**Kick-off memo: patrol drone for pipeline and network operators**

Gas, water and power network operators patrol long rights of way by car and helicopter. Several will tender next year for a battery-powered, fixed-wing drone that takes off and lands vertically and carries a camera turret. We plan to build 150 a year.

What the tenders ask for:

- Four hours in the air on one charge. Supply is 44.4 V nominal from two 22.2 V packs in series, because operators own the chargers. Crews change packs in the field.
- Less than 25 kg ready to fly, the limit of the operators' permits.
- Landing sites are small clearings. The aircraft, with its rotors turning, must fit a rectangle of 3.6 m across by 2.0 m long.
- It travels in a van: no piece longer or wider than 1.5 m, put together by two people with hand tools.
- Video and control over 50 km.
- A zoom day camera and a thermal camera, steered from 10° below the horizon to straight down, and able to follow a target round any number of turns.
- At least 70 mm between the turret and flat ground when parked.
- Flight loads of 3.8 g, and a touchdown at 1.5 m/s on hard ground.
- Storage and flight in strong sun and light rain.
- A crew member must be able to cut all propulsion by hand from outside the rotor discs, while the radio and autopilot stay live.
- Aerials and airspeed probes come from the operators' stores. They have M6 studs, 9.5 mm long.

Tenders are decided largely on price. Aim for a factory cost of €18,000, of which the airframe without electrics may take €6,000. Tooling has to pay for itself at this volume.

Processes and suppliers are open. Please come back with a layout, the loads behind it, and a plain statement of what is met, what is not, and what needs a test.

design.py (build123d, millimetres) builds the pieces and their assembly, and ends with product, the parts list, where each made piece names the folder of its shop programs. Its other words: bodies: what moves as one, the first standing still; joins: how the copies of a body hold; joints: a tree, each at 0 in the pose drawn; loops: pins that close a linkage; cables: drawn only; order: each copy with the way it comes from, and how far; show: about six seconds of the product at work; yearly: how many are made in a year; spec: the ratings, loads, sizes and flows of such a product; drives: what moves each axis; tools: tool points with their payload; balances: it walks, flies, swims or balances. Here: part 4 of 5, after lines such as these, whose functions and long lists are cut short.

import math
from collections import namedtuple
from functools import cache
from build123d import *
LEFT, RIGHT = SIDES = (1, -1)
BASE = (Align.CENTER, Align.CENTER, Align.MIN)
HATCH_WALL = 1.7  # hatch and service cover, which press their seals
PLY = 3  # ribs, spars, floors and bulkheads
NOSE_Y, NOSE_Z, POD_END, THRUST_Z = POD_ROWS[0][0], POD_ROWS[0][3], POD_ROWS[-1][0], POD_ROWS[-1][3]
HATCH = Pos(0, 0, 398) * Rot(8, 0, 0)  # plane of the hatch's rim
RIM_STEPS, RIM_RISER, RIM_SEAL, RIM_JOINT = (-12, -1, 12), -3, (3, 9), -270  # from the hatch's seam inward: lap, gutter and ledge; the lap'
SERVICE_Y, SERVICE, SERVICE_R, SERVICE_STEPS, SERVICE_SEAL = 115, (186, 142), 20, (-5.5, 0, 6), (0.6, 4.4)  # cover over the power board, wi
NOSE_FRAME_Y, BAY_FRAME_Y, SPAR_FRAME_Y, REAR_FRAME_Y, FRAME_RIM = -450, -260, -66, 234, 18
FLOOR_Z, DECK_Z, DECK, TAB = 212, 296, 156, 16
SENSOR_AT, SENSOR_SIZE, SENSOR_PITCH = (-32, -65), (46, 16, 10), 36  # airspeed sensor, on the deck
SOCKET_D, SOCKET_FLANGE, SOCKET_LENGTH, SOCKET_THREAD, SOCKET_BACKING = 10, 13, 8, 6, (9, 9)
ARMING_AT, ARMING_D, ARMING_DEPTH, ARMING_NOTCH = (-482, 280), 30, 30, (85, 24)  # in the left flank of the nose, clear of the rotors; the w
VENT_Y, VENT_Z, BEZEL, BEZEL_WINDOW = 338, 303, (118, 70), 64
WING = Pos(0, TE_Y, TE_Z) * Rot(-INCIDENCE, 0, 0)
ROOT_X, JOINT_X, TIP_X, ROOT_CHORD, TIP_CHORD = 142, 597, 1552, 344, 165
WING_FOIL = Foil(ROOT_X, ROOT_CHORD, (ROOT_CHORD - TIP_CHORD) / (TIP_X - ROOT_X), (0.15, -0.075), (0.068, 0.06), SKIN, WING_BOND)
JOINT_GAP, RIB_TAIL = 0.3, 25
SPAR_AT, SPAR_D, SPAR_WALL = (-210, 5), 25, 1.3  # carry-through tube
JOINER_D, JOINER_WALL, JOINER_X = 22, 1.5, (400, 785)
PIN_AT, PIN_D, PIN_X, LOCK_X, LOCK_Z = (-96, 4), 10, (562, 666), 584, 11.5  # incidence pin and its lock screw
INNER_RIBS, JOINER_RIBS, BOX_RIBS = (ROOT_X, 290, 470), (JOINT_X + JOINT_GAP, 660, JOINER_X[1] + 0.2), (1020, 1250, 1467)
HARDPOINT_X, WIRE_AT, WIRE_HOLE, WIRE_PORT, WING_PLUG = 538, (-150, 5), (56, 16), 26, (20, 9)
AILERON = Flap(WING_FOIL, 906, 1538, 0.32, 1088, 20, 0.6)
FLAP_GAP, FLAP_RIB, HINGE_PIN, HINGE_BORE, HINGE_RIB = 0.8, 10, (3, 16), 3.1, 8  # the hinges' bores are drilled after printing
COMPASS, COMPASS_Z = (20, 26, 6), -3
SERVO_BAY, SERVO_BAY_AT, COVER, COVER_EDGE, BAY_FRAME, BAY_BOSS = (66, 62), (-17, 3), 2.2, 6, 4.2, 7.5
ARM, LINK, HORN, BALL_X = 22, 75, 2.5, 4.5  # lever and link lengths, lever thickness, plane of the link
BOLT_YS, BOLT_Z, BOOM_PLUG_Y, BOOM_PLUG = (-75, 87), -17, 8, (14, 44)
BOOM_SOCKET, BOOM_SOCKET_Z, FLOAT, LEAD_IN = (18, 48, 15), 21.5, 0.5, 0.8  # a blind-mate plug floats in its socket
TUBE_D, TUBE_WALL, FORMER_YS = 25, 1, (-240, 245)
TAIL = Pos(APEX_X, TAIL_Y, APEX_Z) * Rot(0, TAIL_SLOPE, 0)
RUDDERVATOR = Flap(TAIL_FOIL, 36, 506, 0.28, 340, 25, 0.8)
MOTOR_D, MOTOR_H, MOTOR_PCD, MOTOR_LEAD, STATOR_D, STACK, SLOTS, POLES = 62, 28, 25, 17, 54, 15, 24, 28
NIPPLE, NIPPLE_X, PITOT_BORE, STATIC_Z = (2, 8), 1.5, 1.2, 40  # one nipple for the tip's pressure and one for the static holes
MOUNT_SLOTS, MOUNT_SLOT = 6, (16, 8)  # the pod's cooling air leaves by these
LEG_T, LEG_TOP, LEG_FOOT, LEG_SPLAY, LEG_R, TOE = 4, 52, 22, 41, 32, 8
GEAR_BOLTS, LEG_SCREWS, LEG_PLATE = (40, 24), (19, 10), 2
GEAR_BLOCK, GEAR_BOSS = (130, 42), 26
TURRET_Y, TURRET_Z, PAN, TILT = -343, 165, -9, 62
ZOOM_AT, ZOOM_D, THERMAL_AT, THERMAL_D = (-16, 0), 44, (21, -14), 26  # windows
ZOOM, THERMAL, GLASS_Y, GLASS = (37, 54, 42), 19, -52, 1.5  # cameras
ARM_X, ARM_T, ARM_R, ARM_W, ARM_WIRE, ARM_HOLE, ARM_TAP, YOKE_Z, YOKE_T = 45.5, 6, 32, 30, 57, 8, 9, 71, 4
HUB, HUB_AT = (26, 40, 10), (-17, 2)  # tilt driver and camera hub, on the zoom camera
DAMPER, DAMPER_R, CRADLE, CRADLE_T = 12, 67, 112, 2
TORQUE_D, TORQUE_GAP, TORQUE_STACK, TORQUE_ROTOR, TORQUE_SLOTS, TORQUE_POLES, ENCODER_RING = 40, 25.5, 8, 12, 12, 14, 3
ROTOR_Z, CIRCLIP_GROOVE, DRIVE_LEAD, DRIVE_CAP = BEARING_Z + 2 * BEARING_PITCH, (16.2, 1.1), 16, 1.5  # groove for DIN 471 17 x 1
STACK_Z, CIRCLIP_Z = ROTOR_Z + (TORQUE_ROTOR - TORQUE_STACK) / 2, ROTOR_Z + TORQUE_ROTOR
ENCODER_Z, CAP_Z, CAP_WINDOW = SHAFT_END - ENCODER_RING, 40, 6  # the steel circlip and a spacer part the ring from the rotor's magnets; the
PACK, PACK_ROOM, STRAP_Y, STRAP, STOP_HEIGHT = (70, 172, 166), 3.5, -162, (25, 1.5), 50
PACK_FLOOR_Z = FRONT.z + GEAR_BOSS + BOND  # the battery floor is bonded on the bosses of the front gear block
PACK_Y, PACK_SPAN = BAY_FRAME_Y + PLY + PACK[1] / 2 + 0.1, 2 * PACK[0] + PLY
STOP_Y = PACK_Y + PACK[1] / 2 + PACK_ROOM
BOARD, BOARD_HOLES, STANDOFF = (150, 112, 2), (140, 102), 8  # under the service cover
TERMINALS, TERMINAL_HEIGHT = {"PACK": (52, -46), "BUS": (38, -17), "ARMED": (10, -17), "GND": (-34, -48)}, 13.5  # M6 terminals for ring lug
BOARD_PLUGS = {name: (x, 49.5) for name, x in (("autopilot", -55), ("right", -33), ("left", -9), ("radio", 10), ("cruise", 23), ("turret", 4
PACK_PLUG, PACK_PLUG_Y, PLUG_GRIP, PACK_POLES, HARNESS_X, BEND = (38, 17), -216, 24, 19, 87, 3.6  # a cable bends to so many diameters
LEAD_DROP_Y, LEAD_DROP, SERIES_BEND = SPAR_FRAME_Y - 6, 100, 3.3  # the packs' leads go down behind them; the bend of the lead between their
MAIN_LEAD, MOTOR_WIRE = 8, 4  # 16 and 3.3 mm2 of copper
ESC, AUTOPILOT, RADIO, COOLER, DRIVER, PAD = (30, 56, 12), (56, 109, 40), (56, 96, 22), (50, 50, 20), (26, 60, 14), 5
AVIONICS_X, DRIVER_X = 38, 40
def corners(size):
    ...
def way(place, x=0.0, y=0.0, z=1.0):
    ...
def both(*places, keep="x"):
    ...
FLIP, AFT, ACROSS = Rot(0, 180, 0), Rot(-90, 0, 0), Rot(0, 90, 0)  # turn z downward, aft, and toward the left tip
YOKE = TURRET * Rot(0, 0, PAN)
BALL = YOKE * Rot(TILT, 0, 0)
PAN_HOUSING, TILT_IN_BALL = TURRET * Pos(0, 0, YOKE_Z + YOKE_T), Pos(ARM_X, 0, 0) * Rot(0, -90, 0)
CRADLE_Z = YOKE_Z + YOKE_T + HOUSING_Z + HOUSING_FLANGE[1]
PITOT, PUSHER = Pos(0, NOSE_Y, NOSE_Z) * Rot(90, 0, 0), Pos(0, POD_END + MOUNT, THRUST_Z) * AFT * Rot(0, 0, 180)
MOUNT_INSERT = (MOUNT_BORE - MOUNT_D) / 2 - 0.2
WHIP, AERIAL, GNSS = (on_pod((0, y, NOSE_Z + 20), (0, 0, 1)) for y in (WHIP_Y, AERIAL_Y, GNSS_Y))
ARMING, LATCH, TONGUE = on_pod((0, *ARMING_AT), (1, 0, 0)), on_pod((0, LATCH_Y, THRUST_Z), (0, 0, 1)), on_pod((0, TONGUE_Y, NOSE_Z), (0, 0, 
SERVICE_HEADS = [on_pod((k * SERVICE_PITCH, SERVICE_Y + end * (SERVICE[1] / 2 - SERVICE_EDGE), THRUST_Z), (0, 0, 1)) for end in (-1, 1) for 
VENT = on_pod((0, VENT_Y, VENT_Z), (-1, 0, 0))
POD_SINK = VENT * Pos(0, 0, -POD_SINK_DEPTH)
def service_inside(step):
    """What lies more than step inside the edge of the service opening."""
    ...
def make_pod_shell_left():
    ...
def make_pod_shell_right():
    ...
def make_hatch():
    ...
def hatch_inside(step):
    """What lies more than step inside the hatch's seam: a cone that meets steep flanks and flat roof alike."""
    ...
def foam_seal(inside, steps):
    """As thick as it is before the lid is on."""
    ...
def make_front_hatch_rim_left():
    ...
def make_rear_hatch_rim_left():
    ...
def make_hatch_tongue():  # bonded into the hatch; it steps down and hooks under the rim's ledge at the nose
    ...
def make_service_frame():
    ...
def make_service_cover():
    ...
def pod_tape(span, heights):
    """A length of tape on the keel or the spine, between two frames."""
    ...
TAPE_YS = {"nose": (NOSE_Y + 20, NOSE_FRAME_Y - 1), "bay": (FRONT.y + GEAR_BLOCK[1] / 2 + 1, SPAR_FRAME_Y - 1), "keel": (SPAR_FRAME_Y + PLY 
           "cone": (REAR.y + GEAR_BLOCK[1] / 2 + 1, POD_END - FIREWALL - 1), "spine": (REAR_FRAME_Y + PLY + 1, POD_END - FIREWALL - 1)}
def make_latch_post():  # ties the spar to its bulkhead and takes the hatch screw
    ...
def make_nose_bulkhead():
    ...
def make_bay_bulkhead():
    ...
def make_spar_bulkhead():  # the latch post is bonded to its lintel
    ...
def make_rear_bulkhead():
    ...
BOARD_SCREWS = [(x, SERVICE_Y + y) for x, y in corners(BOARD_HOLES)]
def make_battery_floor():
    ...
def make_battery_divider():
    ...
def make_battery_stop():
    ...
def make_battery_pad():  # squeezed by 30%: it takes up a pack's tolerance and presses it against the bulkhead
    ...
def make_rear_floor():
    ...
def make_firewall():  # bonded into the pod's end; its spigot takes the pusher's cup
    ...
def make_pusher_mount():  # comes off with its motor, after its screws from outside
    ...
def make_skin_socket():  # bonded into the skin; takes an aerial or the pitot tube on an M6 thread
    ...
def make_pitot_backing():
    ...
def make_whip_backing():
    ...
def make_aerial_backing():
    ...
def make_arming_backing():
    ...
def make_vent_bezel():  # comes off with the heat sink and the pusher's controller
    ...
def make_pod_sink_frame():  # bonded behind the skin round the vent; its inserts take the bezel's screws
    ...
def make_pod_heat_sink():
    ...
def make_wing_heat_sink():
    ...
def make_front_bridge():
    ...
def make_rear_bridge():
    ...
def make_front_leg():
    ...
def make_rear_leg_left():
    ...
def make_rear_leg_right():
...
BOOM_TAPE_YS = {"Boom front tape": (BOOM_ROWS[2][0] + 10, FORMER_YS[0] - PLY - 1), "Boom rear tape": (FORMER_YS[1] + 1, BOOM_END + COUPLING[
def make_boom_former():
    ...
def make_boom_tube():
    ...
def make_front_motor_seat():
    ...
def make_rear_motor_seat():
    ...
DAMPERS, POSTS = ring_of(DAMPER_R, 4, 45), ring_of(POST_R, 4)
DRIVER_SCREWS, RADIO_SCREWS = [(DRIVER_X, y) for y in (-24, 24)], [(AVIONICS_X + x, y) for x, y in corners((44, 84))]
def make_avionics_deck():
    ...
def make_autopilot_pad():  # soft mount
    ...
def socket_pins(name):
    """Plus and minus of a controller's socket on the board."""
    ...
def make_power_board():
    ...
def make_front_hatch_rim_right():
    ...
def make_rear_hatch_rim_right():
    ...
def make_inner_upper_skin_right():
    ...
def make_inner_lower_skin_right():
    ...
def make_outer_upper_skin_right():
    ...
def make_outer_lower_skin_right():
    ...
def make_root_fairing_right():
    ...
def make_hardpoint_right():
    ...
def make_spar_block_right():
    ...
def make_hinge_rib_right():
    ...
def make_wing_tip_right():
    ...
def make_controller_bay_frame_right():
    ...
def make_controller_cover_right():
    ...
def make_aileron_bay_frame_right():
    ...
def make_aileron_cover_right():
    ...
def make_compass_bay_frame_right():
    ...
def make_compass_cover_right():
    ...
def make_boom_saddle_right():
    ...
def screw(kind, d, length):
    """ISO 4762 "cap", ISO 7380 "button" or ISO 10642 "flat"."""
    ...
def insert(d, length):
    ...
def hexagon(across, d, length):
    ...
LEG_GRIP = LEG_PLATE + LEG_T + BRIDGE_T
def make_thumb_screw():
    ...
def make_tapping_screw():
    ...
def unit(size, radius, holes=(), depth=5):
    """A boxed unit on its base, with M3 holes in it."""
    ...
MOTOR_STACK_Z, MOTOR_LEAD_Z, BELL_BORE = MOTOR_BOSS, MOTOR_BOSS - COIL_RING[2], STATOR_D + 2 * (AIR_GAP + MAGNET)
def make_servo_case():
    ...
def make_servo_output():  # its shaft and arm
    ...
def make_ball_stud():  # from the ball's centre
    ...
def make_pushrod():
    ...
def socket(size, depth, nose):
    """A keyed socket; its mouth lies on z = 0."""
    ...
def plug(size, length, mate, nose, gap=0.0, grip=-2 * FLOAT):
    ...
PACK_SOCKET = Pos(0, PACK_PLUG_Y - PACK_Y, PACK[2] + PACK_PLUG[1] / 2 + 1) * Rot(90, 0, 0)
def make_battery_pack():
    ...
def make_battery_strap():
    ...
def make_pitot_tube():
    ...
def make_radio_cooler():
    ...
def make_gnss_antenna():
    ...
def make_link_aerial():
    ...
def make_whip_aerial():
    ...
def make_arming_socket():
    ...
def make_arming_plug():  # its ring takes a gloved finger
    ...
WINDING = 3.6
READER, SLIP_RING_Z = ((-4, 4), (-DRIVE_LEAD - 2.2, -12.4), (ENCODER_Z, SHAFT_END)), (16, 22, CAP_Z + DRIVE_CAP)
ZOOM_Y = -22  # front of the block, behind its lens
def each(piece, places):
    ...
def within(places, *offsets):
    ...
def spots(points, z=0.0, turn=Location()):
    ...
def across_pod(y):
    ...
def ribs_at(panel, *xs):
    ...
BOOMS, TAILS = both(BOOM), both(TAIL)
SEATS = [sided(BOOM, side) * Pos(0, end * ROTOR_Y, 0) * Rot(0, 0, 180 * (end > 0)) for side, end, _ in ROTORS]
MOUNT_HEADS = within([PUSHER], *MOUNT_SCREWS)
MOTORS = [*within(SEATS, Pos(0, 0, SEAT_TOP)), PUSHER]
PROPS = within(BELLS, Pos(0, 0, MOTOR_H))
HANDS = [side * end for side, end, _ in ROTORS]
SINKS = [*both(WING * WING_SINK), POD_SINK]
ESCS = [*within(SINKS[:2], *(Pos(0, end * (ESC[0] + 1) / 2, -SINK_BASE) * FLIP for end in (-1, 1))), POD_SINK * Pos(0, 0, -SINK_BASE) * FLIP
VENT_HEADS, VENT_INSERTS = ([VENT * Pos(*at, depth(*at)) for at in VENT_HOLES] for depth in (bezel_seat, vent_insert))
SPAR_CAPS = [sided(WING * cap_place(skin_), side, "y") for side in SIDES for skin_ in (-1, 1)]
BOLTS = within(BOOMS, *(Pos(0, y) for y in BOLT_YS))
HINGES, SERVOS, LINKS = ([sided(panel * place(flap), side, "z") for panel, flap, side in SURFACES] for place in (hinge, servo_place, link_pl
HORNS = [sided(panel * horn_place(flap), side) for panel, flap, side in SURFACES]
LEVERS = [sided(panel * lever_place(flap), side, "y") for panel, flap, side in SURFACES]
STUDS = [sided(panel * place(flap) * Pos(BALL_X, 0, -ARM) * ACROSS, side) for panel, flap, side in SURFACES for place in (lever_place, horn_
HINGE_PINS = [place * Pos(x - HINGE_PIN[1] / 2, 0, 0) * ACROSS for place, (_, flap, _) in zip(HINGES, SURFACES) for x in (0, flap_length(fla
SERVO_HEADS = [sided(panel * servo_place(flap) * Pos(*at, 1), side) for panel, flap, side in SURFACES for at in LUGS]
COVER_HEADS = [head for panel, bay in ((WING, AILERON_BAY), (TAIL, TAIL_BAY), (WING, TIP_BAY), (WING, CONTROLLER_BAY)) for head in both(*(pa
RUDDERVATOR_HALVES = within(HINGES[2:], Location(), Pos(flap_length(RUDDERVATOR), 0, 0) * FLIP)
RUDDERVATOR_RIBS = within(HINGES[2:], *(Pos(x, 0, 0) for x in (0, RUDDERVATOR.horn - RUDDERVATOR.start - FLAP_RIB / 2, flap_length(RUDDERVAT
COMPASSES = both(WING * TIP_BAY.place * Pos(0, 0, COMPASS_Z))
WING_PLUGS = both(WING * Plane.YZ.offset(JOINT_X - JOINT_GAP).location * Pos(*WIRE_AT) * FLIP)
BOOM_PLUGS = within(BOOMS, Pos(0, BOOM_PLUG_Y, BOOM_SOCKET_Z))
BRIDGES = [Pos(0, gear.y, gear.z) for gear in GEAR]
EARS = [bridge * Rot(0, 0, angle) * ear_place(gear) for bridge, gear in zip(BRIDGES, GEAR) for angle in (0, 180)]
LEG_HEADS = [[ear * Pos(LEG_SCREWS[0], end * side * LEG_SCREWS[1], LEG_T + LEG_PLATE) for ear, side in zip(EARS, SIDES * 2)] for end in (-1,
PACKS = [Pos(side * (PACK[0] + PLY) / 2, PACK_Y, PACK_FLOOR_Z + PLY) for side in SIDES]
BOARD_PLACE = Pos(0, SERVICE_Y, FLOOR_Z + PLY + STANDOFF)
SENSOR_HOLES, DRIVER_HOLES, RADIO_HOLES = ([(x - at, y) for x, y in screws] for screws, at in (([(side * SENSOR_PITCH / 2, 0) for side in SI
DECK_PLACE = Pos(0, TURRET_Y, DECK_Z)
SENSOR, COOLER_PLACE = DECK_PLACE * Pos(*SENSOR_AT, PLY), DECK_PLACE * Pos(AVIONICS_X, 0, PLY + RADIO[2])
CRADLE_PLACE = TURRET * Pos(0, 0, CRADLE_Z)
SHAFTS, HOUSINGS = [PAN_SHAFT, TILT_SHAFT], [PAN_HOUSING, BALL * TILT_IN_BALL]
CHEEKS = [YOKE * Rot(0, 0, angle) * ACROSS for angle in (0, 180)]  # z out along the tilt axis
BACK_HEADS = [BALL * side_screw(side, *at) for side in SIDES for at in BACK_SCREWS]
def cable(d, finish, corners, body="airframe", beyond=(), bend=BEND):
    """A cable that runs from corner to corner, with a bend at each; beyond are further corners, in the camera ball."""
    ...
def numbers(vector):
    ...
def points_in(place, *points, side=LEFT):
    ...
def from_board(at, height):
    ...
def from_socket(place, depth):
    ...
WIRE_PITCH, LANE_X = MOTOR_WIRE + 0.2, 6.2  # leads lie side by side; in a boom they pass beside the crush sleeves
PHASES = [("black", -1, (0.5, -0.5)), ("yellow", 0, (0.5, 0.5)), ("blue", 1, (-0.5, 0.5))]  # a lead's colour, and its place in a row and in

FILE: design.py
def pod_harness():
    deck, back, pilot = DECK_Z + PLY, TURRET_Y + RADIO[1] / 2, TURRET_Y + AUTOPILOT[1] / 2

    def from_pack(k, pole, *drops):
        x, turn = SIDES[k] * pole * PACK_POLES / 2, PACK_PLUG_Y - LEAD_DROP_Y if drops else -PLUG_GRIP - SERIES_BEND * MAIN_LEAD - 1
        return points_in(PACKS[k] * PACK_SOCKET, (x, 0, -PLUG_GRIP), (x, 0, turn), *((x, -drop, turn) for drop in drops))

    def beside_packs(x, z):
        return [(x, SPAR_FRAME_Y + 30, z), (x, BAY_FRAME_Y + 6, z)]
    cables = [cable(MAIN_LEAD, colour, from_pack(k, 1, LEAD_DROP) + from_board(TERMINALS[pole], 36)[::-1]) for k, (colour, pole) in enumerate((("red", "PACK"), ("black", "GND")))]
    cables += [cable(MAIN_LEAD, "blue", from_pack(0, -1) + from_pack(1, -1)[::-1], bend=SERIES_BEND)]
    for pole, dz in (("BUS", -4.5), ("ARMED", 4.5)):
        lug = points_in(ARMING, *((x, dz * way(ARMING, 0, 1, 0).Z, 6 - ARMING_DEPTH) for x in (72, ARMING_D / 2)))
        cables += [cable(MAIN_LEAD, "red", from_board(TERMINALS[pole], ARMING_AT[1] + dz - BOARD_PLACE.position.Z) + beside_packs(HARNESS_X, ARMING_AT[1] + dz) + lug)]
    face, window = ESC[1] / 2, REAR_FRAME_Y + PLY
    leads = [(MOTOR_WIRE, colour, pad, 6 * pole) for pad, colour, pole in zip(socket_pins("cruise motor"), ("red", "black"), SIDES)] + [(2, "white", BOARD_PLUGS["cruise"], 0)]
    for d, colour, pad, across in leads:
        cables += [cable(d, colour, from_board(pad, 66 - across) + [(-64, window, VENT_Z - across)] + points_in(ESCS[4], (face + 24, across, 6), (face, across, 6)))]
    for colour, row, (dx, dy) in PHASES:
        cables += [cable(MOTOR_WIRE, colour, points_in(ESCS[4], *((-face - x, -row * WIRE_PITCH, 6) for x in (0, 24)))
                         + points_in(PUSHER, *((dx * WIRE_PITCH, dy * WIRE_PITCH - MOTOR_LEAD, z) for z in (-40, MOTOR_LEAD_Z))))]
    for side in SIDES:
        cables += [cable(3, "clear", points_in(PITOT, *((side * NIPPLE_X, 0, -SOCKET_LENGTH - z) for z in (NIPPLE[1], 42))) + points_in(SENSOR, *((side * 8, -SENSOR_SIZE[1] / 2 - y, 5) for y in (50, 0))))]
    driver = points_in(CRADLE_PLACE * Pos(DRIVER_X, 0, CRADLE_T), (0, DRIVER[1] / 2 + 20, 9), (0, DRIVER[1] / 2, 9), (0, -DRIVER[1] / 2, 9))
    slack = [(16, BAY_FRAME_Y, 386), (16, NOSE_FRAME_Y + 30, 362), (-20, NOSE_FRAME_Y + 30, 362), (-AVIONICS_X, pilot - 20, 372)]  # the hatch can lie beside the pod
    return cables + [
        cable(4, "grey", from_board(BOARD_PLUGS["autopilot"], 48) + [(-HARNESS_X, SERVICE_Y - 40, 290)] + beside_packs(-HARNESS_X, 312) + [(-56, pilot + 12, 312), (-56, pilot, 312)]),
        cable(4, "red", from_board(BOARD_PLUGS["turret"], 40) + [(HARNESS_X, SERVICE_Y - 40, 266)] + beside_packs(HARNESS_X, 266) + driver[:2]),
        cable(4, "red", from_board(BOARD_PLUGS["radio"], 74) + [(HARNESS_X, SERVICE_Y - 40, 300)] + beside_packs(HARNESS_X, 304) + [(60, back + 14, 304), (60, back, 304)]),
        cable(2.5, "black", from_socket(AERIAL, 60) + [(HARNESS_X, SERVICE_Y - 40, 310)] + beside_packs(HARNESS_X - 4, 316) + [(48, back + 12, 316), (48, back, 316)]),
        cable(2.5, "black", from_socket(WHIP, 26) + [(20, NOSE_FRAME_Y, 308), (20, 2 * TURRET_Y - back, 308)]),
        cable(2.5, "black", from_socket(GNSS, 20) + slack + [(-AVIONICS_X, pilot - 20, deck + PAD + AUTOPILOT[2])]),
        cable(2, "white", points_in(SENSOR, (0, 0, SENSOR_SIZE[2]), (0, 0, 22), (0, -AUTOPILOT[1] / 2 - SENSOR_AT[1], 22))),
        cable(2, "red", points_in(COOLER_PLACE, (0, COOLER[1] / 2, 15), (0, COOLER[1] / 2 + 12, 15), (0, COOLER[1] / 2 + 12, 0))),
        cable(3, "grey", [(AUTOPILOT[0] / 2 - AVIONICS_X, TURRET_Y, 312), (AVIONICS_X - RADIO[0] / 2, TURRET_Y, 312)]),
        cable(3, "grey", [driver[2], (DRIVER_X, NOSE_FRAME_Y + 16, driver[2].Z), (DRIVER_X, NOSE_FRAME_Y + 16, 310), (DRIVER_X, 2 * TURRET_Y - back, 310)])]


def turret_harness():
    winding, over, driver = STACK_Z + TORQUE_STACK + WINDING, DECK_Z - PAN_HOUSING.position.Z - 2, CRADLE_Z + CRADLE_T + DRIVER[2] - YOKE_Z - YOKE_T
    hub_x, hub_z, cables = HUB_AT[0] + HUB[0] / 2, (ZOOM[2] + HUB[2]) / 2, []
    leads = [(1.1, colour, [(0, DRIVE_LEAD + dy, z) for z in (winding, winding + 4.2)]) for colour, dy in (("red", -1.2), ("yellow", 0), ("blue", 1.2))]
    for d, colour, start in [*leads, (2, "grey", [(READER[0][1], -DRIVE_LEAD, ENCODER_Z + ENCODER_RING / 2)])]:
        _, y, z = start[-1]
        cables += [cable(d, colour, points_in(PAN_HOUSING, *start, (DRIVER_X, y, z), (DRIVER_X, y, driver))),
                   cable(d, colour, points_in(HOUSINGS[1], *start, (hub_z, y, z), (hub_z, y, ARM_X - hub_x)), "ball")]
    slot, outside, gap = YOKE_Z + 1.3, ARM_X + ARM_T + 3, ARM_X - CAP_Z - 1.1
    for colour, y in (("red", -1.1), ("grey", 1.1)):  # 12 V and data: all that crosses the two joints
        cables += [cable(2, colour, points_in(PAN_HOUSING, (0, 3 * y, SLIP_RING_Z[2] + 1.5), (0, 3 * y, over), (DRIVER_X, 3 * y, over), (DRIVER_X, 3 * y, driver))),
                   cable(2, colour, points_in(YOKE, (-2, y, YOKE_Z + YOKE_T + SLIP_RING_Z[0]), (-2, y, slot), (30, y, slot), (42, y, ARM_WIRE + 3), (outside, y, ARM_WIRE - 1),
                                              (outside, y, 16), (outside + 2, y, 0)), "yoke", points_in(BALL, (gap, y, 0), (gap, y, hub_z), (hub_x, y, hub_z)))]
    front, rear, thermal = HUB_AT[1] - HUB[1] / 2, ZOOM_Y + ZOOM[1], (THERMAL_AT[0] - 5, -34)
    return cables + [cable(2, "grey", points_in(BALL, (*thermal, THERMAL_AT[1] + THERMAL / 2), (*thermal, hub_z), (hub_x - 6, thermal[1], hub_z), (hub_x - 6, front, hub_z)), "ball"),
                     cable(2, "grey", points_in(BALL, (HUB_AT[0], rear, 8), (HUB_AT[0], rear + 10, 8), (HUB_AT[0], rear + 10, hub_z), (HUB_AT[0], front + HUB[1], hub_z)), "ball")]

# ---------------------------------------------------------------- lists for the product

def copy(name, k=0):
    return f"{name}-{k + 1}"


def copies(name, count, k=0):
    """The k-th set of so many copies."""
    return [copy(name, k * count + n) for n in range(count)]


def handed(name, k):
    return copy(f"{name} {('left', 'right')[k]}")


def made(material, finish, *names):
    return {name: {"folder": name.lower().replace(" ", "_").replace("-", "_"), "material": material, "finish": finish} for name in names}


def pairs(*names):
    return [f"{name} {side}" for name in names for side in ("left", "right")]


def standard(size, *names, **more):
    return {name: {"bought": size, **more} for name in names}


def bought(name, material, finish, grams, **more):
    return {"bought": name, "material": material, "finish": finish, "grams": grams, **more}


def joined(kind, piece, *others):
    return [[piece, other, kind] for other in others]


def put(names, toward, travel):
    return {"put": [names] if isinstance(names, str) else list(names), "from": numbers(Vector(toward).normalized()), "travel": travel}


def driven(names, places, travel):
    """Screws and inserts, each along its own axis."""
    return [put(name, way(place), travel) for name, place in zip(names, places)]


def group(name, first, *steps):
    return {"group": name, "steps": [{"put": [first] if isinstance(first, str) else list(first)}, *steps]}


UP, DOWN, BACK, AHEAD = Vector(0, 0, 1), Vector(0, 0, -1), Vector(0, 1, 0), Vector(0, -1, 0)
MOTOR_NAME = "brushless outrunner 5415, 24N28P, 170 rpm/V, 12S 60 A, 1.5 N m, 3.3 mm2 leads with bullet plugs"
SERVO_NAME = "thin wing servo 12 mm, 7.4 V, 1.2 N m, metal gears, magnetic sensor, CAN"
TORQUE_NAME = "frameless torque motor 40 x 8, bore 17, 0.1 N m, 12 V"
LINK_NAME, SLIP_NAME = "ball-link pushrod M2, 75 long", "capsule slip ring 12.4, 12 ways 2 A"
ROTOR_NAMES = ["left front rotor", "left rear rotor", "right front rotor", "right rear rotor", "pusher"]
SURFACE_NAMES = ["left aileron", "right aileron", "left ruddervator", "right ruddervator"]
PROP_COPIES = [*(copy(f"Lift propeller {'CCW' if hand > 0 else 'CW'}", HANDS[:k].count(hand)) for k, hand in enumerate(HANDS)), copy("Cruise propeller")]
LEG_COPIES = [*copies("Front leg", 2), handed("Rear leg", 0), handed("Rear leg", 1)]
SEAT_COPIES = [copy(f"{end} motor seat", k) for k in range(2) for end in ("Front", "Rear")]
SHELLS = [handed("Pod shell", k) for k in range(2)]
FRAMES = [copy(name) for name in ("Nose bulkhead", "Bay bulkhead", "Spar bulkhead", "Rear bulkhead", "Firewall")]
BACKINGS = [copy(f"{name} backing") for name in ("Pitot", "Whip", "Aerial")]
POD_TAPES = [f"{name.capitalize()} tape" for name in TAPE_YS]
RIMS = [[handed(f"{end} hatch rim", k) for end in ("Front", "Rear")] for k in range(2)]
INNER_PARTS, OUTER_PARTS = ("Root rib", "Inner rib", "Boom rib"), ("Joint rib", "Pin rib", "Joiner rib", "Servo rib", "Middle rib", "End rib", "Drag spar")
BAYS = [(name, k) for name in ("Aileron", "Tail", "Compass", "Controller") for k in range(2)]


def motor_fixed(k):
    return [copy("Motor base", k), copy("Motor stator", k), copy("Motor coils", k), *copies("Motor bearing", 2, k)]


def motor_turning(k):
    return [copy(name, k) for name in ("Motor bell", "Motor magnets", "Motor shaft")]


def surface_parts(k):
    """The lower skin, the upper skin, the three ribs with a pin, the horn's rib and the horn."""
    if k < 2:
        skins = [copy("Aileron skin B", k), copy("Aileron skin A", k)]
        return [*skins[::SIDES[k]], *(copy(f"Aileron {name}", k) for name in ("inner rib", "fork", "outer rib", "horn rib", "horn"))]
    inner, middle, outer = copies("Ruddervator rib", 3, k - 2)
    return [*copies("Ruddervator skin", 2, k - 2)[::-SIDES[k - 2]], inner, copy("Ruddervator fork", k - 2), outer, middle, copy("Ruddervator horn", k - 2)]


def drive_fixed(k):
    return [*(copy(name, k) for name in ("Drive housing", "Drive cap", "Torque stator", "Encoder reader")), copy("Torque winding", k), *copies("Drive bearing outer ring", 2, k)]


def drive_turning(k):
    return [*(copy(name, k) for name in ("Drive shaft", "Torque rotor", "Encoder ring", "Circlip")), *copies("Drive spacer", 3, k), *copies("Drive bearing inner ring", 2, k)]


def boom_tapes(k):
    return [copy(name, k) for name in pairs(*BOOM_TAPE_YS)]


def pod_joins():
    joins = [[*SHELLS, "glue"], [copy("Hatch"), copy("Hatch tongue"), "glue"], [copy("Hatch"), copy("Skin socket", 3), "glue"], [copy("Latch post"), copy("Hatch insert"), "press"]]
    joins += [[backing, socket_, "glue"] for backing, socket_ in zip(BACKINGS, copies("Skin socket", 3))]
    for shell, rims in zip(SHELLS, RIMS):
        joins += joined("glue", copy("Hatch seal"), *rims) + joined("glue", shell, *FRAMES, *BACKINGS, *rims, *(copy(name) for name in (
            *POD_TAPES, "Service frame", "Battery floor", "Rear floor", "Turret well", "Carry-through spar", "Front gear block", "Rear gear block", "Front gear pad", "Rear gear pad")))
    joins += joined("glue", copy("Battery floor"), *FRAMES[1:3], *map(copy, ("Front gear block", "Battery divider", "Battery stop"))) + joined("glue", copy("Battery stop"), *copies("Battery pad", 2))
    joins += joined("glue", copy("Rear floor"), *FRAMES[2:4]) + joined("glue", copy("Turret well"), *FRAMES[:2])
    joins += joined("glue", copy("Latch post"), FRAMES[2], copy("Carry-through spar")) + joined("glue", copy("Arming backing"), SHELLS[0], copy("Arming socket"))
    joins += joined("glue", copy("Service frame"), copy("Service seal")) + joined("press", copy("Service frame"), *copies("Service insert", len(SERVICE_HEADS)))
    joins += joined("press", copy("Pod sink frame"), *copies("Vent insert", 4)) + joined("glue", copy("Radio"), copy("Radio cooler"))
    joins += joined("glue", SHELLS[1], copy("Pod sink frame")) + joined("glue", copy("Pod heat sink"), copy("Speed controller", 4), copy("Vent bezel"))
    joins += joined("glue", copy("Autopilot pad"), copy("Avionics deck"), copy("Autopilot")) + joined("press", copy("Arming socket"), copy("Arming plug"))
    joins += joined("press", copy("Turret well"), *copies("Deck insert", 4)) + joined("press", copy("Firewall"), *copies("Mount insert", MOUNT_SLOTS))
    joins += [[seat, bush, "glue"] for seat, bush in zip((*SEAT_COPIES, copy("Pusher mount")), copies("Lead bush", len(MOTORS)))]
    joins += joined("tie", copy("Battery strap"), *copies("Battery pack", 2))  # closed by hooks and loops
    for k, end in enumerate(("Front", "Rear")):
        joins += joined("press", copy(f"{end} gear block"), *copies("Gear insert", 4, k)) + joined("press", copy("Battery pack", k), copy("Battery plug", k))
    return joins


def side_joins(k):
    hardpoint, saddle, tube, trough = handed("Hardpoint", k), handed("Boom saddle", k), copy("Boom tube", k), copy("Boom trough", k)
    inner, outer, tail = ([handed(f"{panel} lower skin", k), handed(f"{panel} upper skin", k) if panel != "Tail" else copy("Tail upper skin", k)] for panel in ("Inner", "Outer", "Tail"))
    ribs = [copy(name, k) for name in INNER_PARTS]
    spar_block, caps, lids = handed("Spar block", k), copies("Spar cap", 2, k), [copy(f"Boom {end} lid", k) for end in ("front", "rear")]
    joins = [[*skins, "glue"] for skins in (inner, outer, tail)]
    for n in range(2):
        joins += joined("glue", inner[n], *ribs, hardpoint, handed("Inner tape", k))
        joins += joined("glue", outer[n], *(copy(name, k) for name in OUTER_PARTS), caps[n], spar_block, handed("Hinge rib", k), handed("Wing tip", k), handed("Outer tape", k))
        joins += joined("glue", tail[n], *copies("Tail rib", 3, k), copy("Tail web", k), copy("Tail apex"), handed("Tail socket", k), copy("Tail tape", k))
    joins += joined("glue", copy("Main spar", k), *caps, *(copy(name, k) for name in OUTER_PARTS[2:6]))
    joins += joined("glue", spar_block, *caps, *(copy(name, k) for name in ("Wing joiner", "Main spar", *OUTER_PARTS[:3])))
    joins += [join for n, tape in enumerate(boom_tapes(k)) for join in joined("glue", tape, trough, lids[n // 2])]
    joins += joined("glue", copy("Carry-through spar"), *ribs, hardpoint, handed("Root fairing", k)) + joined("glue", handed("Root fairing", k), SHELLS[k], ribs[0])
    joins += joined("glue", inner[0], handed("Controller bay frame", k)) + joined("glue", copy("Wing heat sink", k), handed("Controller cover", k), *copies("Speed controller", 2, k))
    joins += joined("glue", copy("Drag spar", k), copy("Aileron bracket", k)) + joined("glue", copy("Tail web", k), copy("Ruddervator bracket", k))
    joins += joined("glue", hardpoint, copy("Wing socket", k), copy("Boom socket", k), *copies("Boom insert", 2, k))
    joins += joined("glue", copy("Wing joiner", k), copy("Joint rib", k)) + joined("glue", copy("Incidence pin", k), *(copy(name, k) for name in OUTER_PARTS[:2]))
    joins += joined("glue", copy("Joint rib", k), copy("Wing plug", k)) + joined("glue", handed("Compass cover", k), copy("Compass", k))
    joins += joined("glue", outer[0], handed("Aileron bay frame", k), handed("Compass bay frame", k)) + joined("glue", tail[0], handed("Tail bay frame", k))
    joins += joined("glue", tube, saddle, *copies("Boom former", 2, k), *SEAT_COPIES[2 * k:2 * k + 2]) + joined("glue", saddle, copy("Boom plug", k), *copies("Crush sleeve", 2, k))
    joins += joined("glue", trough, saddle, *lids, copy("Boom coupling", k), *copies("Boom former", 2, k))
    joins += joined("glue", copy("Boom stub", k), SEAT_COPIES[2 * k + 1], copy("Boom coupling", k)) + joined("glue", copy("Boom coupling", k), copy("Tail cable socket", k))
    joins += joined("glue", copy("Tail spigot", k), copy("Tail tube", k), copy("Tail cable plug", k)) + joined("glue", handed("Tail socket", k), copy("Tail tube", k))
    return joins + joined("glue", copy("Tail spar", k), *copies("Tail rib", 3, k), copy("Tail apex"), handed("Tail socket", k))


def surface_joins(k):
    lower, upper, *ribs, horn_ = surface_parts(k)
    pins = [[rib_, pin, "glue"] for rib_, pin in zip(ribs, copies("Hinge pin", 3, k))]
    return pins + joined("glue", lower, upper, *ribs, horn_) + joined("glue", upper, *ribs)


def turret_joins():
    joins = joined("glue", copy("Drive cap"), copy("Slip ring stator")) + joined("glue", copy("Drive shaft"), copy("Slip ring rotor"))
    for k in range(2):
        joins += joined("glue", copy("Drive housing", k), copy("Torque stator", k), copy("Drive cap", k)) + joined("glue", copy("Drive cap", k), copy("Encoder reader", k))
        joins += joined("glue", copy("Drive shaft", k), copy("Torque rotor", k), copy("Encoder ring", k))
        joins += joined("glue", copy("Drive housing", k), *copies("Drive bearing outer ring", 2, k)) + joined("press", copy("Drive shaft", k), *copies("Drive bearing inner ring", 2, k))
    joins += joined("glue", copy("Ball shell"), copy("Zoom bezel"), copy("Thermal bezel"), copy("Idler bearing outer ring")) + joined("press", copy("Idler pin"), copy("Idler bearing inner ring"))
    joins += joined("glue", copy("Zoom camera"), copy("Camera hub")) + [join for k in range(2) for join in joined("press", copy("Yoke arm", k), *copies("Arm dowel", 2, k))]
    joins += joined("glue", copy("Zoom bezel"), copy("Zoom window")) + joined("glue", copy("Thermal bezel"), copy("Thermal window"), copy("Thermal camera"))
    return joins + joined("press", copy("Ball shell"), *copies("Tilt insert", 3)) + joined("press", copy("Ball back"), *copies("Back insert", 4))


def motor_steps(k):
    return [put(copy("Lead bush", k), way(MOTORS[k]), 20), put(motor_fixed(k) + motor_turning(k), way(MOTORS[k]), 40), put(copies("Motor screw", 4, k), -way(MOTORS[k]), 60)]


def pod_steps():
    left, right, sink = Vector(1, 0, 0), Vector(-1, 0, 0), way(POD_SINK)
    steps = [group("frames", copy("Spar bulkhead"), put(copy("Battery floor"), AHEAD, 20), put(copy("Bay bulkhead"), AHEAD, 20), put(copy("Rear floor"), BACK, 20),
                   put(copy("Rear bulkhead"), BACK, 20), put(copy("Battery divider"), UP, 20), put(copy("Battery stop"), UP, 20), put(copies("Battery pad", 2), AHEAD, 20),
                   put(copy("Latch post"), BACK, 30), put(copy("Hatch insert"), way(LATCH), 20),
                   put(copies("Standoff", 4), UP, 20), put(copies("Floor screw", 4), DOWN, 20),
                   put(copy("Turret well"), AHEAD, 20), put(copies("Deck insert", 4), UP, 20), put(copies("Damper", 4), UP, 70), put(copies("Damper screw", 4), DOWN, 80),
                   put(copy("Nose bulkhead"), AHEAD, 20)),
             group("firewall", copy("Firewall"), *driven(copies("Mount insert", MOUNT_SLOTS), MOUNT_HEADS, 15)), group("cruise drive", copy("Pusher mount"), *motor_steps(4)),
             group("vent", copy("Vent bezel"), put(copy("Pod heat sink"), -sink, 30), put(copy("Speed controller", 4), -sink, 20)),
             group("vent frame", copy("Pod sink frame"), put(copies("Vent insert", 4), -sink, 20)), group("right shell", SHELLS[1], put("@vent frame", -sink, 60), *(put(rim, left, 140) for rim in RIMS[1])),
             group("service frame", copy("Service frame"), *driven(copies("Service insert", len(SERVICE_HEADS)), SERVICE_HEADS, 15))]
    steps += [group(f"{end} block", copy(f"{end} gear block"), put(copies("Gear insert", 4, k), UP, 20)) for k, end in enumerate(("Front", "Rear"))]
    steps += [{"put": [SHELLS[0]]}, put(map(copy, POD_TAPES), right, 30), *(put(rim, right, 140) for rim in RIMS[0]), put(copy("Arming backing"), -way(ARMING), 30),
              put("@Front block", right, 150), put("@Rear block", right, 150), put("@frames", right, 280), put("@firewall", right, 80),
              put("@service frame", right, 240), put(BACKINGS, right, 40), put("@right shell", right, 280),
              put("@cruise drive", BACK, 30), *driven(copies("Mount screw", MOUNT_SLOTS), MOUNT_HEADS, 20), put("@vent", sink, 60), put(copies("Vent screw", 4), sink, 30),
              put(copy("Carry-through spar"), left, JOINT_X + 2 * ROOT_X), put(copy("Arming socket"), way(ARMING), 50), *driven(copies("Skin socket", 3), (PITOT, WHIP, AERIAL), 20)]
    for k, end in enumerate(("Front", "Rear")):
        steps += [put(copy(f"{end} gear pad"), DOWN, 50), put(copy(f"{end} bridge"), DOWN, 30), put(copies("Gear bolt", 4, k), DOWN, 40)]
    for k, ear in enumerate(EARS):
        steps += [put(LEG_COPIES[k], way(ear, 1, 0, 0), 40), put(copy("Leg plate", k), way(ear, 1, 0, 0), 40), put([copy("Leg screw", k), copy("Thumb screw", k)], way(ear), 12)]
    return steps


def wing_steps(k):
    out, up = Vector(SIDES[k], 0, 0), way(WING)
    return [put(handed("Root fairing", k), out, JOINT_X), *(put(copy(name, k), out, JOINT_X) for name in INNER_PARTS),
            group(f"hardpoint {k}", handed("Hardpoint", k), put(copies("Boom insert", 2, k), way(BOOMS[k]), 50), put(copy("Boom socket", k), -way(BOOMS[k]), 30), put(copy("Wing socket", k), out, 20)),
            put(f"@hardpoint {k}", out, 80),
            group(f"inner floor {k}", handed("Inner lower skin", k), put([handed("Controller bay frame", k), handed("Inner tape", k)], up, 30)),
            put(f"@inner floor {k}", -up, 60), put(handed("Inner upper skin", k), up, 60), *bay_steps(6 + k)]


def surface_groups(k):
    lower, upper, inner, fork, outer, middle, horn_ = surface_parts(k)
    up, along, pins = way(HORNS[k]), way(HINGES[k], 1, 0, 0), copies("Hinge pin", 3, k)
    return [group(f"fork {k}", fork, put(copy(f"{('Aileron', 'Ruddervator')[k // 2]} bracket", k % 2), up, 20), put(pins[1], along, 20)),
            group(SURFACE_NAMES[k], lower, put([inner, middle, outer], up, 20), put(f"@fork {k}", up, 20), put(upper, up, 20), put(horn_, -up, 20), put(pins[0], -along, 20), put(pins[2], along, 20))]


def bay_steps(n):
    """Closes a bay; the four with a servo get their linkage."""
    name, k = BAYS[n]
    down, cover, heads = -way(TAILS[k] if name == "Tail" else WING), handed(f"{name} cover", k), COVER_HEADS[4 * n:4 * n + 4]
    servo = [put([copy("Servo case", n), copy("Servo output", n)], -down, 40), put(copies("Servo screw", 2, n), -down, 20)]
    inside = {"Compass": [put(copy("Compass", k), -down, 20)], "Controller": [put(names, -way(SINKS[k]), 30) for names in (copy("Wing heat sink", k), copies("Speed controller", 2, k))]}.get(name, servo)
    steps = [*driven(copies("Cover insert", 4, n), heads, 20), group(f"cover {n}", cover, *inside), put(f"@cover {n}", down, 40), *driven(copies("Cover screw", 4, n), heads, 20)]
    return steps if n > 3 else steps + [put([copy("Pushrod", n), *copies("Ball stud", 2, n)], way(STUDS[2 * n]), 15), put(copies("Link nut", 2, n), -way(STUDS[2 * n]), 10)]


def outer_wing_steps(k):
    out, up, along = Vector(SIDES[k], 0, 0), way(WING), way(HINGES[k], 1, 0, 0)
    return [*surface_groups(k), group(f"hinged aileron {k}", f"@{SURFACE_NAMES[k]}", put(handed("Hinge rib", k), -along, 20), put(handed("Wing tip", k), along, 30)),
            group(f"wing root {k}", copy("Wing joiner", k), put(copy("Joint rib", k), out, 220), put(handed("Spar block", k), out, 220), put(copy("Pin rib", k), BACK, 30),
                  put(copy("Incidence pin", k), -out, 120), put(copy("Wing plug", k), -out, 30)),
            group(f"outer wing {k}", handed("Outer lower skin", k), put([handed(name, k) for name in ("Aileron bay frame", "Compass bay frame", "Outer tape")], up, 30),
                  put(copy("Spar cap", 2 * k), up, 40), put(f"@wing root {k}", up, 50), *(put(copy(name, k), up, 40) for name in ("Main spar", *OUTER_PARTS[2:])),
                  put(copy("Spar cap", 2 * k + 1), way(SPAR_CAPS[2 * k + 1]), 30), put(f"@hinged aileron {k}", up, 50), put(handed("Outer upper skin", k), up, 50), *bay_steps(k), *bay_steps(4 + k)),
            put(f"@outer wing {k}", out, 220), put(copy("Wing lock screw", k), up, 30)]


def boom_steps(k):
    up, formers, grommets = way(BOOMS[k]), copies("Boom former", 2, k), copies("Seat grommet", 3, k)
    return [group(f"front seat {k}", SEAT_COPIES[2 * k], put(grommets[0], BACK, 30)), group(f"rear seat {k}", SEAT_COPIES[2 * k + 1], put(grommets[1], AHEAD, 30), put(grommets[2], BACK, 30)),
            group(f"trough {k}", copy("Boom trough", k), put(boom_tapes(k), up, 20)),
            group(f"boom {k}", copy("Boom tube", k), put(handed("Boom saddle", k), AHEAD, 650), put(copies("Crush sleeve", 2, k), -up, 50), put(copy("Boom plug", k), up, 40),
                  put(formers[0], AHEAD, 260), put(formers[1], BACK, 260),
                  put(f"@front seat {k}", AHEAD, 40), put(f"@rear seat {k}", BACK, 40), put(copy("Boom stub", k), BACK, 40), put(copy("Boom coupling", k), BACK, 40),
                  put(copy("Tail cable socket", k), BACK, 80), put(f"@trough {k}", -up, 50), put([copy("Boom front lid", k), copy("Boom rear lid", k)], up, 50),
                  *motor_steps(2 * k), *motor_steps(2 * k + 1)),
            put(f"@boom {k}", -up, 80), put(copies("Boom bolt", 2, k), -up, 60)]


def tail_steps():
    steps, halves = [], []
    for k in range(2):
        up, along = way(TAILS[k]), way(HINGES[2 + k], 1, 0, 0)
        steps += [*surface_groups(2 + k),
                  group(f"tail panel {k}", handed("Tail lower skin", k), put([handed("Tail bay frame", k), copy("Tail tape", k)], up, 30), put(copies("Tail rib", 3, k), up, 30), put(copy("Tail web", k), up, 30),
                        put(copy("Tail spar", k), along, 540), put(copy("Tail upper skin", k), up, 30), put(f"@{SURFACE_NAMES[2 + k]}", BACK, 80), put(handed("Tail socket", k), along, 40),
                        put(copy("Tail tube", k), AHEAD, 50), put(copy("Tail spigot", k), AHEAD, 50), put(copy("Tail cable plug", k), AHEAD, 30),
                        put(copy("Spigot screw", k), -way(BOOMS[k]), 20), *bay_steps(2 + k))]
        halves += [put(f"@tail panel {k}", along, 40)]
    return steps + [group("tail", copy("Tail apex"), *halves), put("@tail", BACK, 80), *(put(copy("Coupling screw", k), -way(BOOMS[k]), 30) for k in range(2))]


def drive_group(k):
    up = way(SHAFTS[k])
    rings = [[copy(f"Drive bearing {ring} ring", 2 * k + n) for ring in ("outer", "inner")] for n in range(2)]
    return group(f"drive {k}", copy("Drive housing", k), put(rings[0], up, 50), put(copy("Drive shaft", k), -up, 50), put(copy("Drive spacer", 3 * k), up, 50), put(rings[1], up, 50),
                 put(copy("Drive spacer", 3 * k + 1), up, 50), put([copy("Torque stator", k), copy("Torque winding", k), copy("Torque rotor", k)], up, 50),
                 put(copy("Circlip", k), up, 20), put(copy("Drive spacer", 3 * k + 2), up, 20), put(copy("Encoder ring", k), up, 20),
                 group(f"drive cap {k}", copy("Drive cap", k), put(copy("Encoder reader", k), -up, 10)), put(f"@drive cap {k}", up, 20))


def turret_steps():
    sight, sides = way(BALL, 0, -1, 0), [way(cheek) for cheek in CHEEKS]
    steps = [drive_group(0), drive_group(1), *(group(name, copy(f"{name} bezel"), put(copy(f"{name} window"), -sight, 20)) for name in ("Zoom", "Thermal")),
             group("back", copy("Ball back"), *driven(copies("Back insert", 4), BACK_HEADS, 10)),
             group("pan", "@drive 0", put([copy("Slip ring stator"), copy("Slip ring rotor")], UP, 40), put(copy("Yoke plate"), DOWN, 10), put(copies("Yoke screw", 4), DOWN, 20)),
             group("arm 0", copy("Yoke arm"), put(copies("Arm dowel", 2), UP, 15), put(copy("Arm grommet"), sides[0], 10)), group("arm 1", copy("Yoke arm", 1), put(copies("Arm dowel", 2, 1), UP, 15)),
             group("camera", copy("Zoom camera"), put(copy("Camera hub"), way(BALL), 15)),
             group("idler", copy("Idler pin"), put([copy(f"Idler bearing {ring} ring") for ring in ("outer", "inner")], sides[0], 20)),  # pressed by its inner ring, with the pin's flange on the anvil
             group("turret", copy("Ball shell"), put(copies("Tilt insert", 3), sides[0], 20),
                   put("@Zoom", sight, 30), put("@Thermal", sight, 30), put(copy("Thermal camera"), -sight, 100), put("@camera", -sight, 100), put(copies("Camera screw", 2), sides[1], 20),
                   put("@drive 1", sides[0], 50), put(copies("Tilt screw", 3), sides[0], 20), put("@back", -sight, 30), *driven(copies("Back screw", 4), BACK_HEADS, 15), put("@idler", sides[1], 20),
                   *(step for k, out in enumerate(sides) for step in (put(f"@arm {k}", out, 20), put(copies("Axle screw", 4, k), out, 20), put(copy("Yoke cap", k), out, 30), put(copies("Cap screw", 3, k), out, 30))),
                   put("@pan", UP, 20), put(copies("Arm screw", 4), UP, 20))]
    return steps + [group("cradle", copy("Turret cradle"), put(copy("Turret driver"), UP, 20), put(copies("Driver screw", 2), DOWN, 20)), put("@cradle", UP, 200), put(copies("Damper screw", 4, 1), UP, 160),
                    put("@turret", DOWN, 130), put(copies("Pan screw", 3), UP, 160)]


def fitting_steps():
    steps = [group("avionics", copy("Avionics deck"), put(copy("Radio"), UP, 30), put(copies("Radio screw", 4), DOWN, 20), put(copy("Radio cooler"), UP, 30),
                   put(copy("Airspeed sensor"), UP, 30), put(copies("Sensor screw", 2), DOWN, 20), put(copy("Autopilot pad"), UP, 30), put(copy("Autopilot"), UP, 30)),
             put(copy("Power board"), UP, 220), put(copies("Board screw", 4), UP, 220), put([copy("Service seal"), copy("Hatch seal")], UP, 30), put(copy("Service cover"), UP, 30),
             *driven(copies("Service screw", len(SERVICE_HEADS)), SERVICE_HEADS, 20),
             put("@avionics", UP, 120), put(copies("Deck screw", 4), UP, 120), *(put(copy("Battery pack", k), UP, 200) for k in range(2)), {"put": [copy("Battery strap")], "in_place": "threaded"},
             put(copies("Battery plug", 2), BACK, 12),
             group("hatch", copy("Hatch"), put(copy("Hatch tongue"), DOWN, 30), put(copy("Skin socket", 3), way(GNSS), 20), put(copy("GNSS antenna"), way(GNSS), 20)),
             {"put": ["@hatch"], "path": [numbers(way(TONGUE, 30, 0, -0.5)), [0, 0, 100]]},
             *driven(map(copy, ("Hatch screw", "Pitot tube", "Whip aerial", "Link aerial")), (LATCH, PITOT, WHIP, AERIAL), 20)]
    for k, place in enumerate(PROPS):
        steps += [put(names, way(place), 30) for names in (PROP_COPIES[k], copy("Propeller plate", k), copies("Propeller screw", 2, k))]
    return steps + [put(copy("Arming plug"), way(ARMING), 30)]


if __name__ == "__main__":
    assembly = Compound(children=[
        make_pod_shell_left(),  # Pod shell left-1
        make_pod_shell_right(),  # Pod shell right-1
        HATCH * make_hatch(),  # Hatch-1
        make_hatch_tongue(),  # Hatch tongue-1
        HATCH * make_front_hatch_rim_left(),  # Front hatch rim left-1
        HATCH * make_front_hatch_rim_right(),  # Front hatch rim right-1
        HATCH * make_rear_hatch_rim_left(),  # Rear hatch rim left-1
        HATCH * make_rear_hatch_rim_right(),  # Rear hatch rim right-1
        foam_seal(hatch_inside, RIM_SEAL),  # Hatch seal-1
        make_service_frame(),  # Service frame-1
        foam_seal(service_inside, SERVICE_SEAL),  # Service seal-1
        make_service_cover(),  # Service cover-1
        *each(insert(3, 5), within(SERVICE_HEADS, Pos(0, 0, -HATCH_WALL - 0.1))),  # Service insert
        *each(screw("button", 3, 6), SERVICE_HEADS),  # Service screw
        pod_tape(TAPE_YS["nose"], (0, NOSE_Z)),  # Nose tape-1
        pod_tape(TAPE_YS["bay"], (0, NOSE_Z)),  # Bay tape-1
        pod_tape(TAPE_YS["keel"], (0, NOSE_Z)),  # Keel tape-1
        pod_tape(TAPE_YS["cone"], (0, THRUST_Z)),  # Cone tape-1
        pod_tape(TAPE_YS["spine"], (THRUST_Z, 2 * THRUST_Z)),  # Spine tape-1
        make_latch_post(),  # Latch post-1
        LATCH * Pos(0, 0, -HATCH_WALL - 0.3) * insert(4, 8),  # Hatch insert-1
        LATCH * screw("button", 4, 10),  # Hatch screw-1
        across_pod(NOSE_FRAME_Y + PLY) * make_nose_bulkhead(),  # Nose bulkhead-1
        across_pod(BAY_FRAME_Y + PLY) * make_bay_bulkhead(),  # Bay bulkhead-1
        across_pod(SPAR_FRAME_Y + PLY) * make_spar_bulkhead(),  # Spar bulkhead-1
        across_pod(REAR_FRAME_Y + PLY) * make_rear_bulkhead(),  # Rear bulkhead-1
        Pos(0, 0, PACK_FLOOR_Z) * make_battery_floor(),  # Battery floor-1
        Pos(0, 0, FLOOR_Z) * make_rear_floor(),  # Rear floor-1
        Pos(-PLY / 2, PACK_Y, PACK_FLOOR_Z + PLY) * Plane.YZ.location * make_battery_divider(),  # Battery divider-1
        across_pod(STOP_Y + PLY) * Pos(0, PACK_FLOOR_Z + PLY) * make_battery_stop(),  # Battery stop-1
        *each(make_battery_pad(), [across_pod(STOP_Y) * Pos(pack.position.X, PACK_FLOOR_Z + PLY + STOP_HEIGHT / 2) for pack in PACKS]),  # Battery pad
        PUSHER * make_firewall(),  # Firewall-1
        PUSHER * make_pusher_mount(),  # Pusher mount-1
        *each(insert(3, 5), within(MOUNT_HEADS, Pos(0, 0, MOUNT_INSERT))),  # Mount insert
        *each(screw("button", 3, 8), MOUNT_HEADS),  # Mount screw
        *each(make_skin_socket(), (PITOT, WHIP, AERIAL, GNSS)),  # Skin socket
        PITOT * make_pitot_backing(),  # Pitot backing-1
        WHIP * make_whip_backing(),  # Whip backing-1
        AERIAL * make_aerial_backing(),  # Aerial backing-1
        PITOT * make_pitot_tube(),  # Pitot tube-1
        WHIP * make_whip_aerial(),  # Whip aerial-1
        AERIAL * make_link_aerial(),  # Link aerial-1
        GNSS * make_gnss_antenna(),  # GNSS antenna-1
        ARMING * make_arming_backing(),  # Arming backing-1
        ARMING * make_arming_socket(),  # Arming socket-1
        ARMING * make_arming_plug(),  # Arming plug-1
        VENT * make_vent_bezel(),  # Vent bezel-1
        VENT * make_pod_sink_frame(),  # Pod sink frame-1
        *each(insert(3, 5), VENT_INSERTS),  # Vent insert
        *each(screw("button", 3, 12), VENT_HEADS),  # Vent screw
        POD_SINK * make_pod_heat_sink(),  # Pod heat sink-1
        *each(make_wing_heat_sink(), SINKS[:2]),  # Wing heat sink
        *each(unit((ESC[1], ESC[0], ESC[2]), 2), ESCS),  # Speed controller

        *each(make_battery_pack(), PACKS),  # Battery pack
        *each(plug(PACK_PLUG, PLUG_GRIP, PACK_PLUG, 10, grip=0.02), within(PACKS, PACK_SOCKET)),  # Battery plug
        Pos(0, STRAP_Y, PACK_FLOOR_Z) * make_battery_strap(),  # Battery strap-1
        BOARD_PLACE * make_power_board(),  # Power board-1
        *each(hexagon(5.5, 3, STANDOFF), spots(BOARD_SCREWS, FLOOR_Z + PLY)),  # Standoff
        *each(screw("button", 3, 6), spots(BOARD_SCREWS, FLOOR_Z, FLIP)),  # Floor screw
        *each(screw("cap", 3, 6), within([BOARD_PLACE], *spots(corners(BOARD_HOLES), BOARD[2]))),  # Board screw
        SENSOR * unit(SENSOR_SIZE, 2, SENSOR_HOLES),  # Airspeed sensor-1
        *each(screw("button", 3, 6), within([SENSOR], *spots(SENSOR_HOLES, -PLY, FLIP))),  # Sensor screw
        DECK_PLACE * make_avionics_deck(),  # Avionics deck-1
        *each(insert(3, 5), within([DECK_PLACE], *spots(POSTS))),  # Deck insert
        *each(screw("button", 3, 8), within([DECK_PLACE], *spots(POSTS, PLY))),  # Deck screw
        DECK_PLACE * Pos(-AVIONICS_X, 0, PLY) * make_autopilot_pad(),  # Autopilot pad-1
        DECK_PLACE * Pos(-AVIONICS_X, 0, PLY + PAD) * unit(AUTOPILOT, 5),  # Autopilot-1
        DECK_PLACE * Pos(AVIONICS_X, 0, PLY) * unit(RADIO, 4, RADIO_HOLES),  # Radio-1
        COOLER_PLACE * make_radio_cooler(),  # Radio cooler-1
        *each(screw("button", 3, 6), within([DECK_PLACE], *spots(RADIO_SCREWS, 0, FLIP))),  # Radio screw

        make_front_gear_block(),  # Front gear block-1
        make_rear_gear_block(),  # Rear gear block-1
        make_front_gear_pad(),  # Front gear pad-1
        make_rear_gear_pad(),  # Rear gear pad-1
        BRIDGES[0] * make_front_bridge(),  # Front bridge-1
        BRIDGES[1] * make_rear_bridge(),  # Rear bridge-1
        *each(insert(4, 8), within(BRIDGES, *spots(corners(GEAR_BOLTS), GEAR_BOSS))),  # Gear insert
        *each(screw("button", 4, 25), within(BRIDGES, *spots(corners(GEAR_BOLTS), 0, FLIP))),  # Gear bolt
        *each(make_front_leg(), EARS[:2]),  # Front leg
        EARS[2] * make_rear_leg_left(),  # Rear leg left-1
        EARS[3] * make_rear_leg_right(),  # Rear leg right-1
        *each(make_leg_plate(), within(EARS, Pos(0, 0, LEG_T))),  # Leg plate
        *each(screw("cap", 4, LEG_GRIP), LEG_HEADS[0]),  # Leg screw
        *each(make_thumb_screw(), LEG_HEADS[1]),  # Thumb screw

        WING * Pos(0.5 - JOINT_X, *SPAR_AT) * ACROSS * make_carry_through_spar(),  # Carry-through spar-1
        WING * make_root_fairing_left(),  # Root fairing left-1

        WING * make_root_fairing_right(),  # Root fairing right-1
        WING * make_inner_upper_skin_left(),  # Inner upper skin left-1
        WING * make_inner_upper_skin_right(),  # Inner upper skin right-1
        WING * make_inner_lower_skin_left(),  # Inner lower skin left-1
        WING * make_inner_lower_skin_right(),  # Inner lower skin right-1
        WING * nose_tape(WING_FOIL, INNER_TAPE_X),  # Inner tape left-1
        WING * mirror(nose_tape(WING_FOIL, INNER_TAPE_X), Plane.YZ),  # Inner tape right-1
        *each(make_root_rib(), ribs_at(WING, INNER_RIBS[0])),  # Root rib
        *each(make_inner_rib(), ribs_at(WING, INNER_RIBS[1])),  # Inner rib
        *each(make_boom_rib(), ribs_at(WING, INNER_RIBS[2])),  # Boom rib
        WING * make_controller_bay_frame_left(),  # Controller bay frame left-1
        WING * make_controller_bay_frame_right(),  # Controller bay frame right-1
        WING * make_controller_cover_left(),  # Controller cover left-1
        WING * make_controller_cover_right(),  # Controller cover right-1
        WING * make_hardpoint_left(),  # Hardpoint left-1
        WING * make_hardpoint_right(),  # Hardpoint right-1
        *each(make_boom_insert(), BOLTS),  # Boom insert
        *each(socket(BOOM_SOCKET[:2], BOOM_SOCKET[2], 8), BOOM_PLUGS),  # Boom socket
        *each(socket(WING_PLUG, 10, 6), WING_PLUGS),  # Wing socket
        *each(screw("button", 4, 12), both(WING * Pos(LOCK_X, PIN_AT[0], LOCK_Z))),  # Wing lock screw

        WING * make_outer_upper_skin_left(),  # Outer upper skin left-1
        WING * make_outer_upper_skin_right(),  # Outer upper skin right-1
        WING * make_outer_lower_skin_left(),  # Outer lower skin left-1
        WING * make_outer_lower_skin_right(),  # Outer lower skin right-1
        WING * nose_tape(WING_FOIL, OUTER_TAPE_X),  # Outer tape left-1
        WING * mirror(nose_tape(WING_FOIL, OUTER_TAPE_X), Plane.YZ),  # Outer tape right-1
        *each(make_wing_joiner(), both(WING * Pos(JOINER_X[0], *SPAR_AT) * ACROSS)),  # Wing joiner
        *each(make_incidence_pin(), both(WING * Pos(PIN_X[0], *PIN_AT) * ACROSS)),  # Incidence pin
        *each(plug(WING_PLUG, 8, WING_PLUG, 6, 2 * JOINT_GAP), WING_PLUGS),  # Wing plug
        *each(make_joint_rib(), ribs_at(WING, JOINER_RIBS[0])),  # Joint rib
        *each(make_pin_rib(), ribs_at(WING, JOINER_RIBS[1])),  # Pin rib
        *each(make_joiner_rib(), ribs_at(WING, JOINER_RIBS[2])),  # Joiner rib
        *each(make_servo_rib(), ribs_at(WING, BOX_RIBS[0])),  # Servo rib
        *each(make_middle_rib(), ribs_at(WING, BOX_RIBS[1])),  # Middle rib
        *each(make_end_rib(), ribs_at(WING, BOX_RIBS[2])),  # End rib
        *each(make_main_spar(), both(WING * spar_place(*MAIN_SPAR_RUN), keep="z")),  # Main spar
        *each(make_spar_cap(), SPAR_CAPS),  # Spar cap
        WING * make_spar_block_left(),  # Spar block left-1
        WING * make_spar_block_right(),  # Spar block right-1
        *each(make_drag_spar(), both(WING * spar_place(*DRAG_SPAR_RUN), keep="z")),  # Drag spar
        WING * make_hinge_rib_left(),  # Hinge rib left-1
        WING * make_hinge_rib_right(),  # Hinge rib right-1
        WING * make_wing_tip_left(),  # Wing tip left-1
        WING * make_wing_tip_right(),  # Wing tip right-1
        WING * make_aileron_bay_frame_left(),  # Aileron bay frame left-1
        WING * make_aileron_bay_frame_right(),  # Aileron bay frame right-1
        WING * make_aileron_cover_left(),  # Aileron cover left-1
        WING * make_aileron_cover_right(),  # Aileron cover right-1
        WING * make_compass_bay_frame_left(),  # Compass bay frame left-1
        WING * make_compass_bay_frame_right(),  # Compass bay frame right-1
        WING * make_compass_cover_left(),  # Compass cover left-1
        WING * make_compass_cover_right(),  # Compass cover right-1
        *each(unit(COMPASS, 2), COMPASSES),  # Compass
        *each(insert(3, 4), within(COVER_HEADS, Pos(0, 0, -COVER - 0.3))),  # Cover insert
        *each(screw("flat", 3, 6), COVER_HEADS),  # Cover screw

        *each(make_aileron_skin_a(), HINGES[:2]),  # Aileron skin A
        *each(make_aileron_skin_b(), HINGES[:2]),  # Aileron skin B
        *each(make_aileron_inner_rib(), HINGES[:2]),  # Aileron inner rib
        *each(make_aileron_horn_rib(), HINGES[:2]),  # Aileron horn rib
        *each(make_aileron_outer_rib(), HINGES[:2]),  # Aileron outer rib
        *each(make_aileron_fork(), HINGES[:2]),  # Aileron fork
        *each(make_aileron_bracket(), both(WING * bracket_place(AILERON, DRAG_SPAR_RUN))),  # Aileron bracket
        *each(make_aileron_horn(), HORNS[:2]),  # Aileron horn
        *each(make_ruddervator_skin(), RUDDERVATOR_HALVES),  # Ruddervator skin
        *each(make_ruddervator_rib(), RUDDERVATOR_RIBS),  # Ruddervator rib
        *each(make_ruddervator_fork(), HINGES[2:]),  # Ruddervator fork
        *each(make_ruddervator_bracket(), both(TAIL * bracket_place(RUDDERVATOR, TAIL_WEB_RUN))),  # Ruddervator bracket
        *each(make_ruddervator_horn(), HORNS[2:]),  # Ruddervator horn
        *each(Cylinder(HINGE_PIN[0] / 2, HINGE_PIN[1], align=BASE), HINGE_PINS),  # Hinge pin
        *each(make_servo_case(), SERVOS),  # Servo case
        *each(make_servo_output(), LEVERS),  # Servo output
        *each(make_tapping_screw(), SERVO_HEADS),  # Servo screw
        *each(make_pushrod(), LINKS),  # Pushrod
        *each(make_ball_stud(), STUDS),  # Ball stud
        *each(hexagon(4, 2, 1.6), within(STUDS, Pos(0, 0, -BALL_X - HORN / 2) * FLIP)),  # Link nut

        *each(make_boom_tube(), BOOMS),  # Boom tube
        *each(make_boom_trough(), within(BOOMS, FLIP)),  # Boom trough
        *each(make_boom_front_lid(), BOOMS),  # Boom front lid
        *each(make_boom_rear_lid(), BOOMS),  # Boom rear lid
        BOOMS[0] * make_boom_saddle_left(),  # Boom saddle left-1
        BOOMS[1] * make_boom_saddle_right(),  # Boom saddle right-1
        *each(plug(BOOM_PLUG, BOOM_SOCKET_Z - 13, BOOM_SOCKET[:2], 8, 0.3), BOOM_PLUGS),  # Boom plug
        *each(make_crush_sleeve(), BOLTS),  # Crush sleeve
        *each(screw("button", 5, 45), within(BOLTS, Pos(0, 0, BOLT_Z) * FLIP)),  # Boom bolt
        *each(boom_tape(BOOM_TAPE_YS["Boom front tape"], LEFT), BOOMS),  # Boom front tape left
        *each(boom_tape(BOOM_TAPE_YS["Boom front tape"], RIGHT), BOOMS),  # Boom front tape right
        *each(boom_tape(BOOM_TAPE_YS["Boom rear tape"], LEFT), BOOMS),  # Boom rear tape left
        *each(boom_tape(BOOM_TAPE_YS["Boom rear tape"], RIGHT), BOOMS),  # Boom rear tape right
        *each(make_boom_former(), within(BOOMS, *map(across_pod, FORMER_YS))),  # Boom former
        *each(make_front_motor_seat(), SEATS[::2]),  # Front motor seat
        *each(make_rear_motor_seat(), SEATS[1::2]),  # Rear motor seat
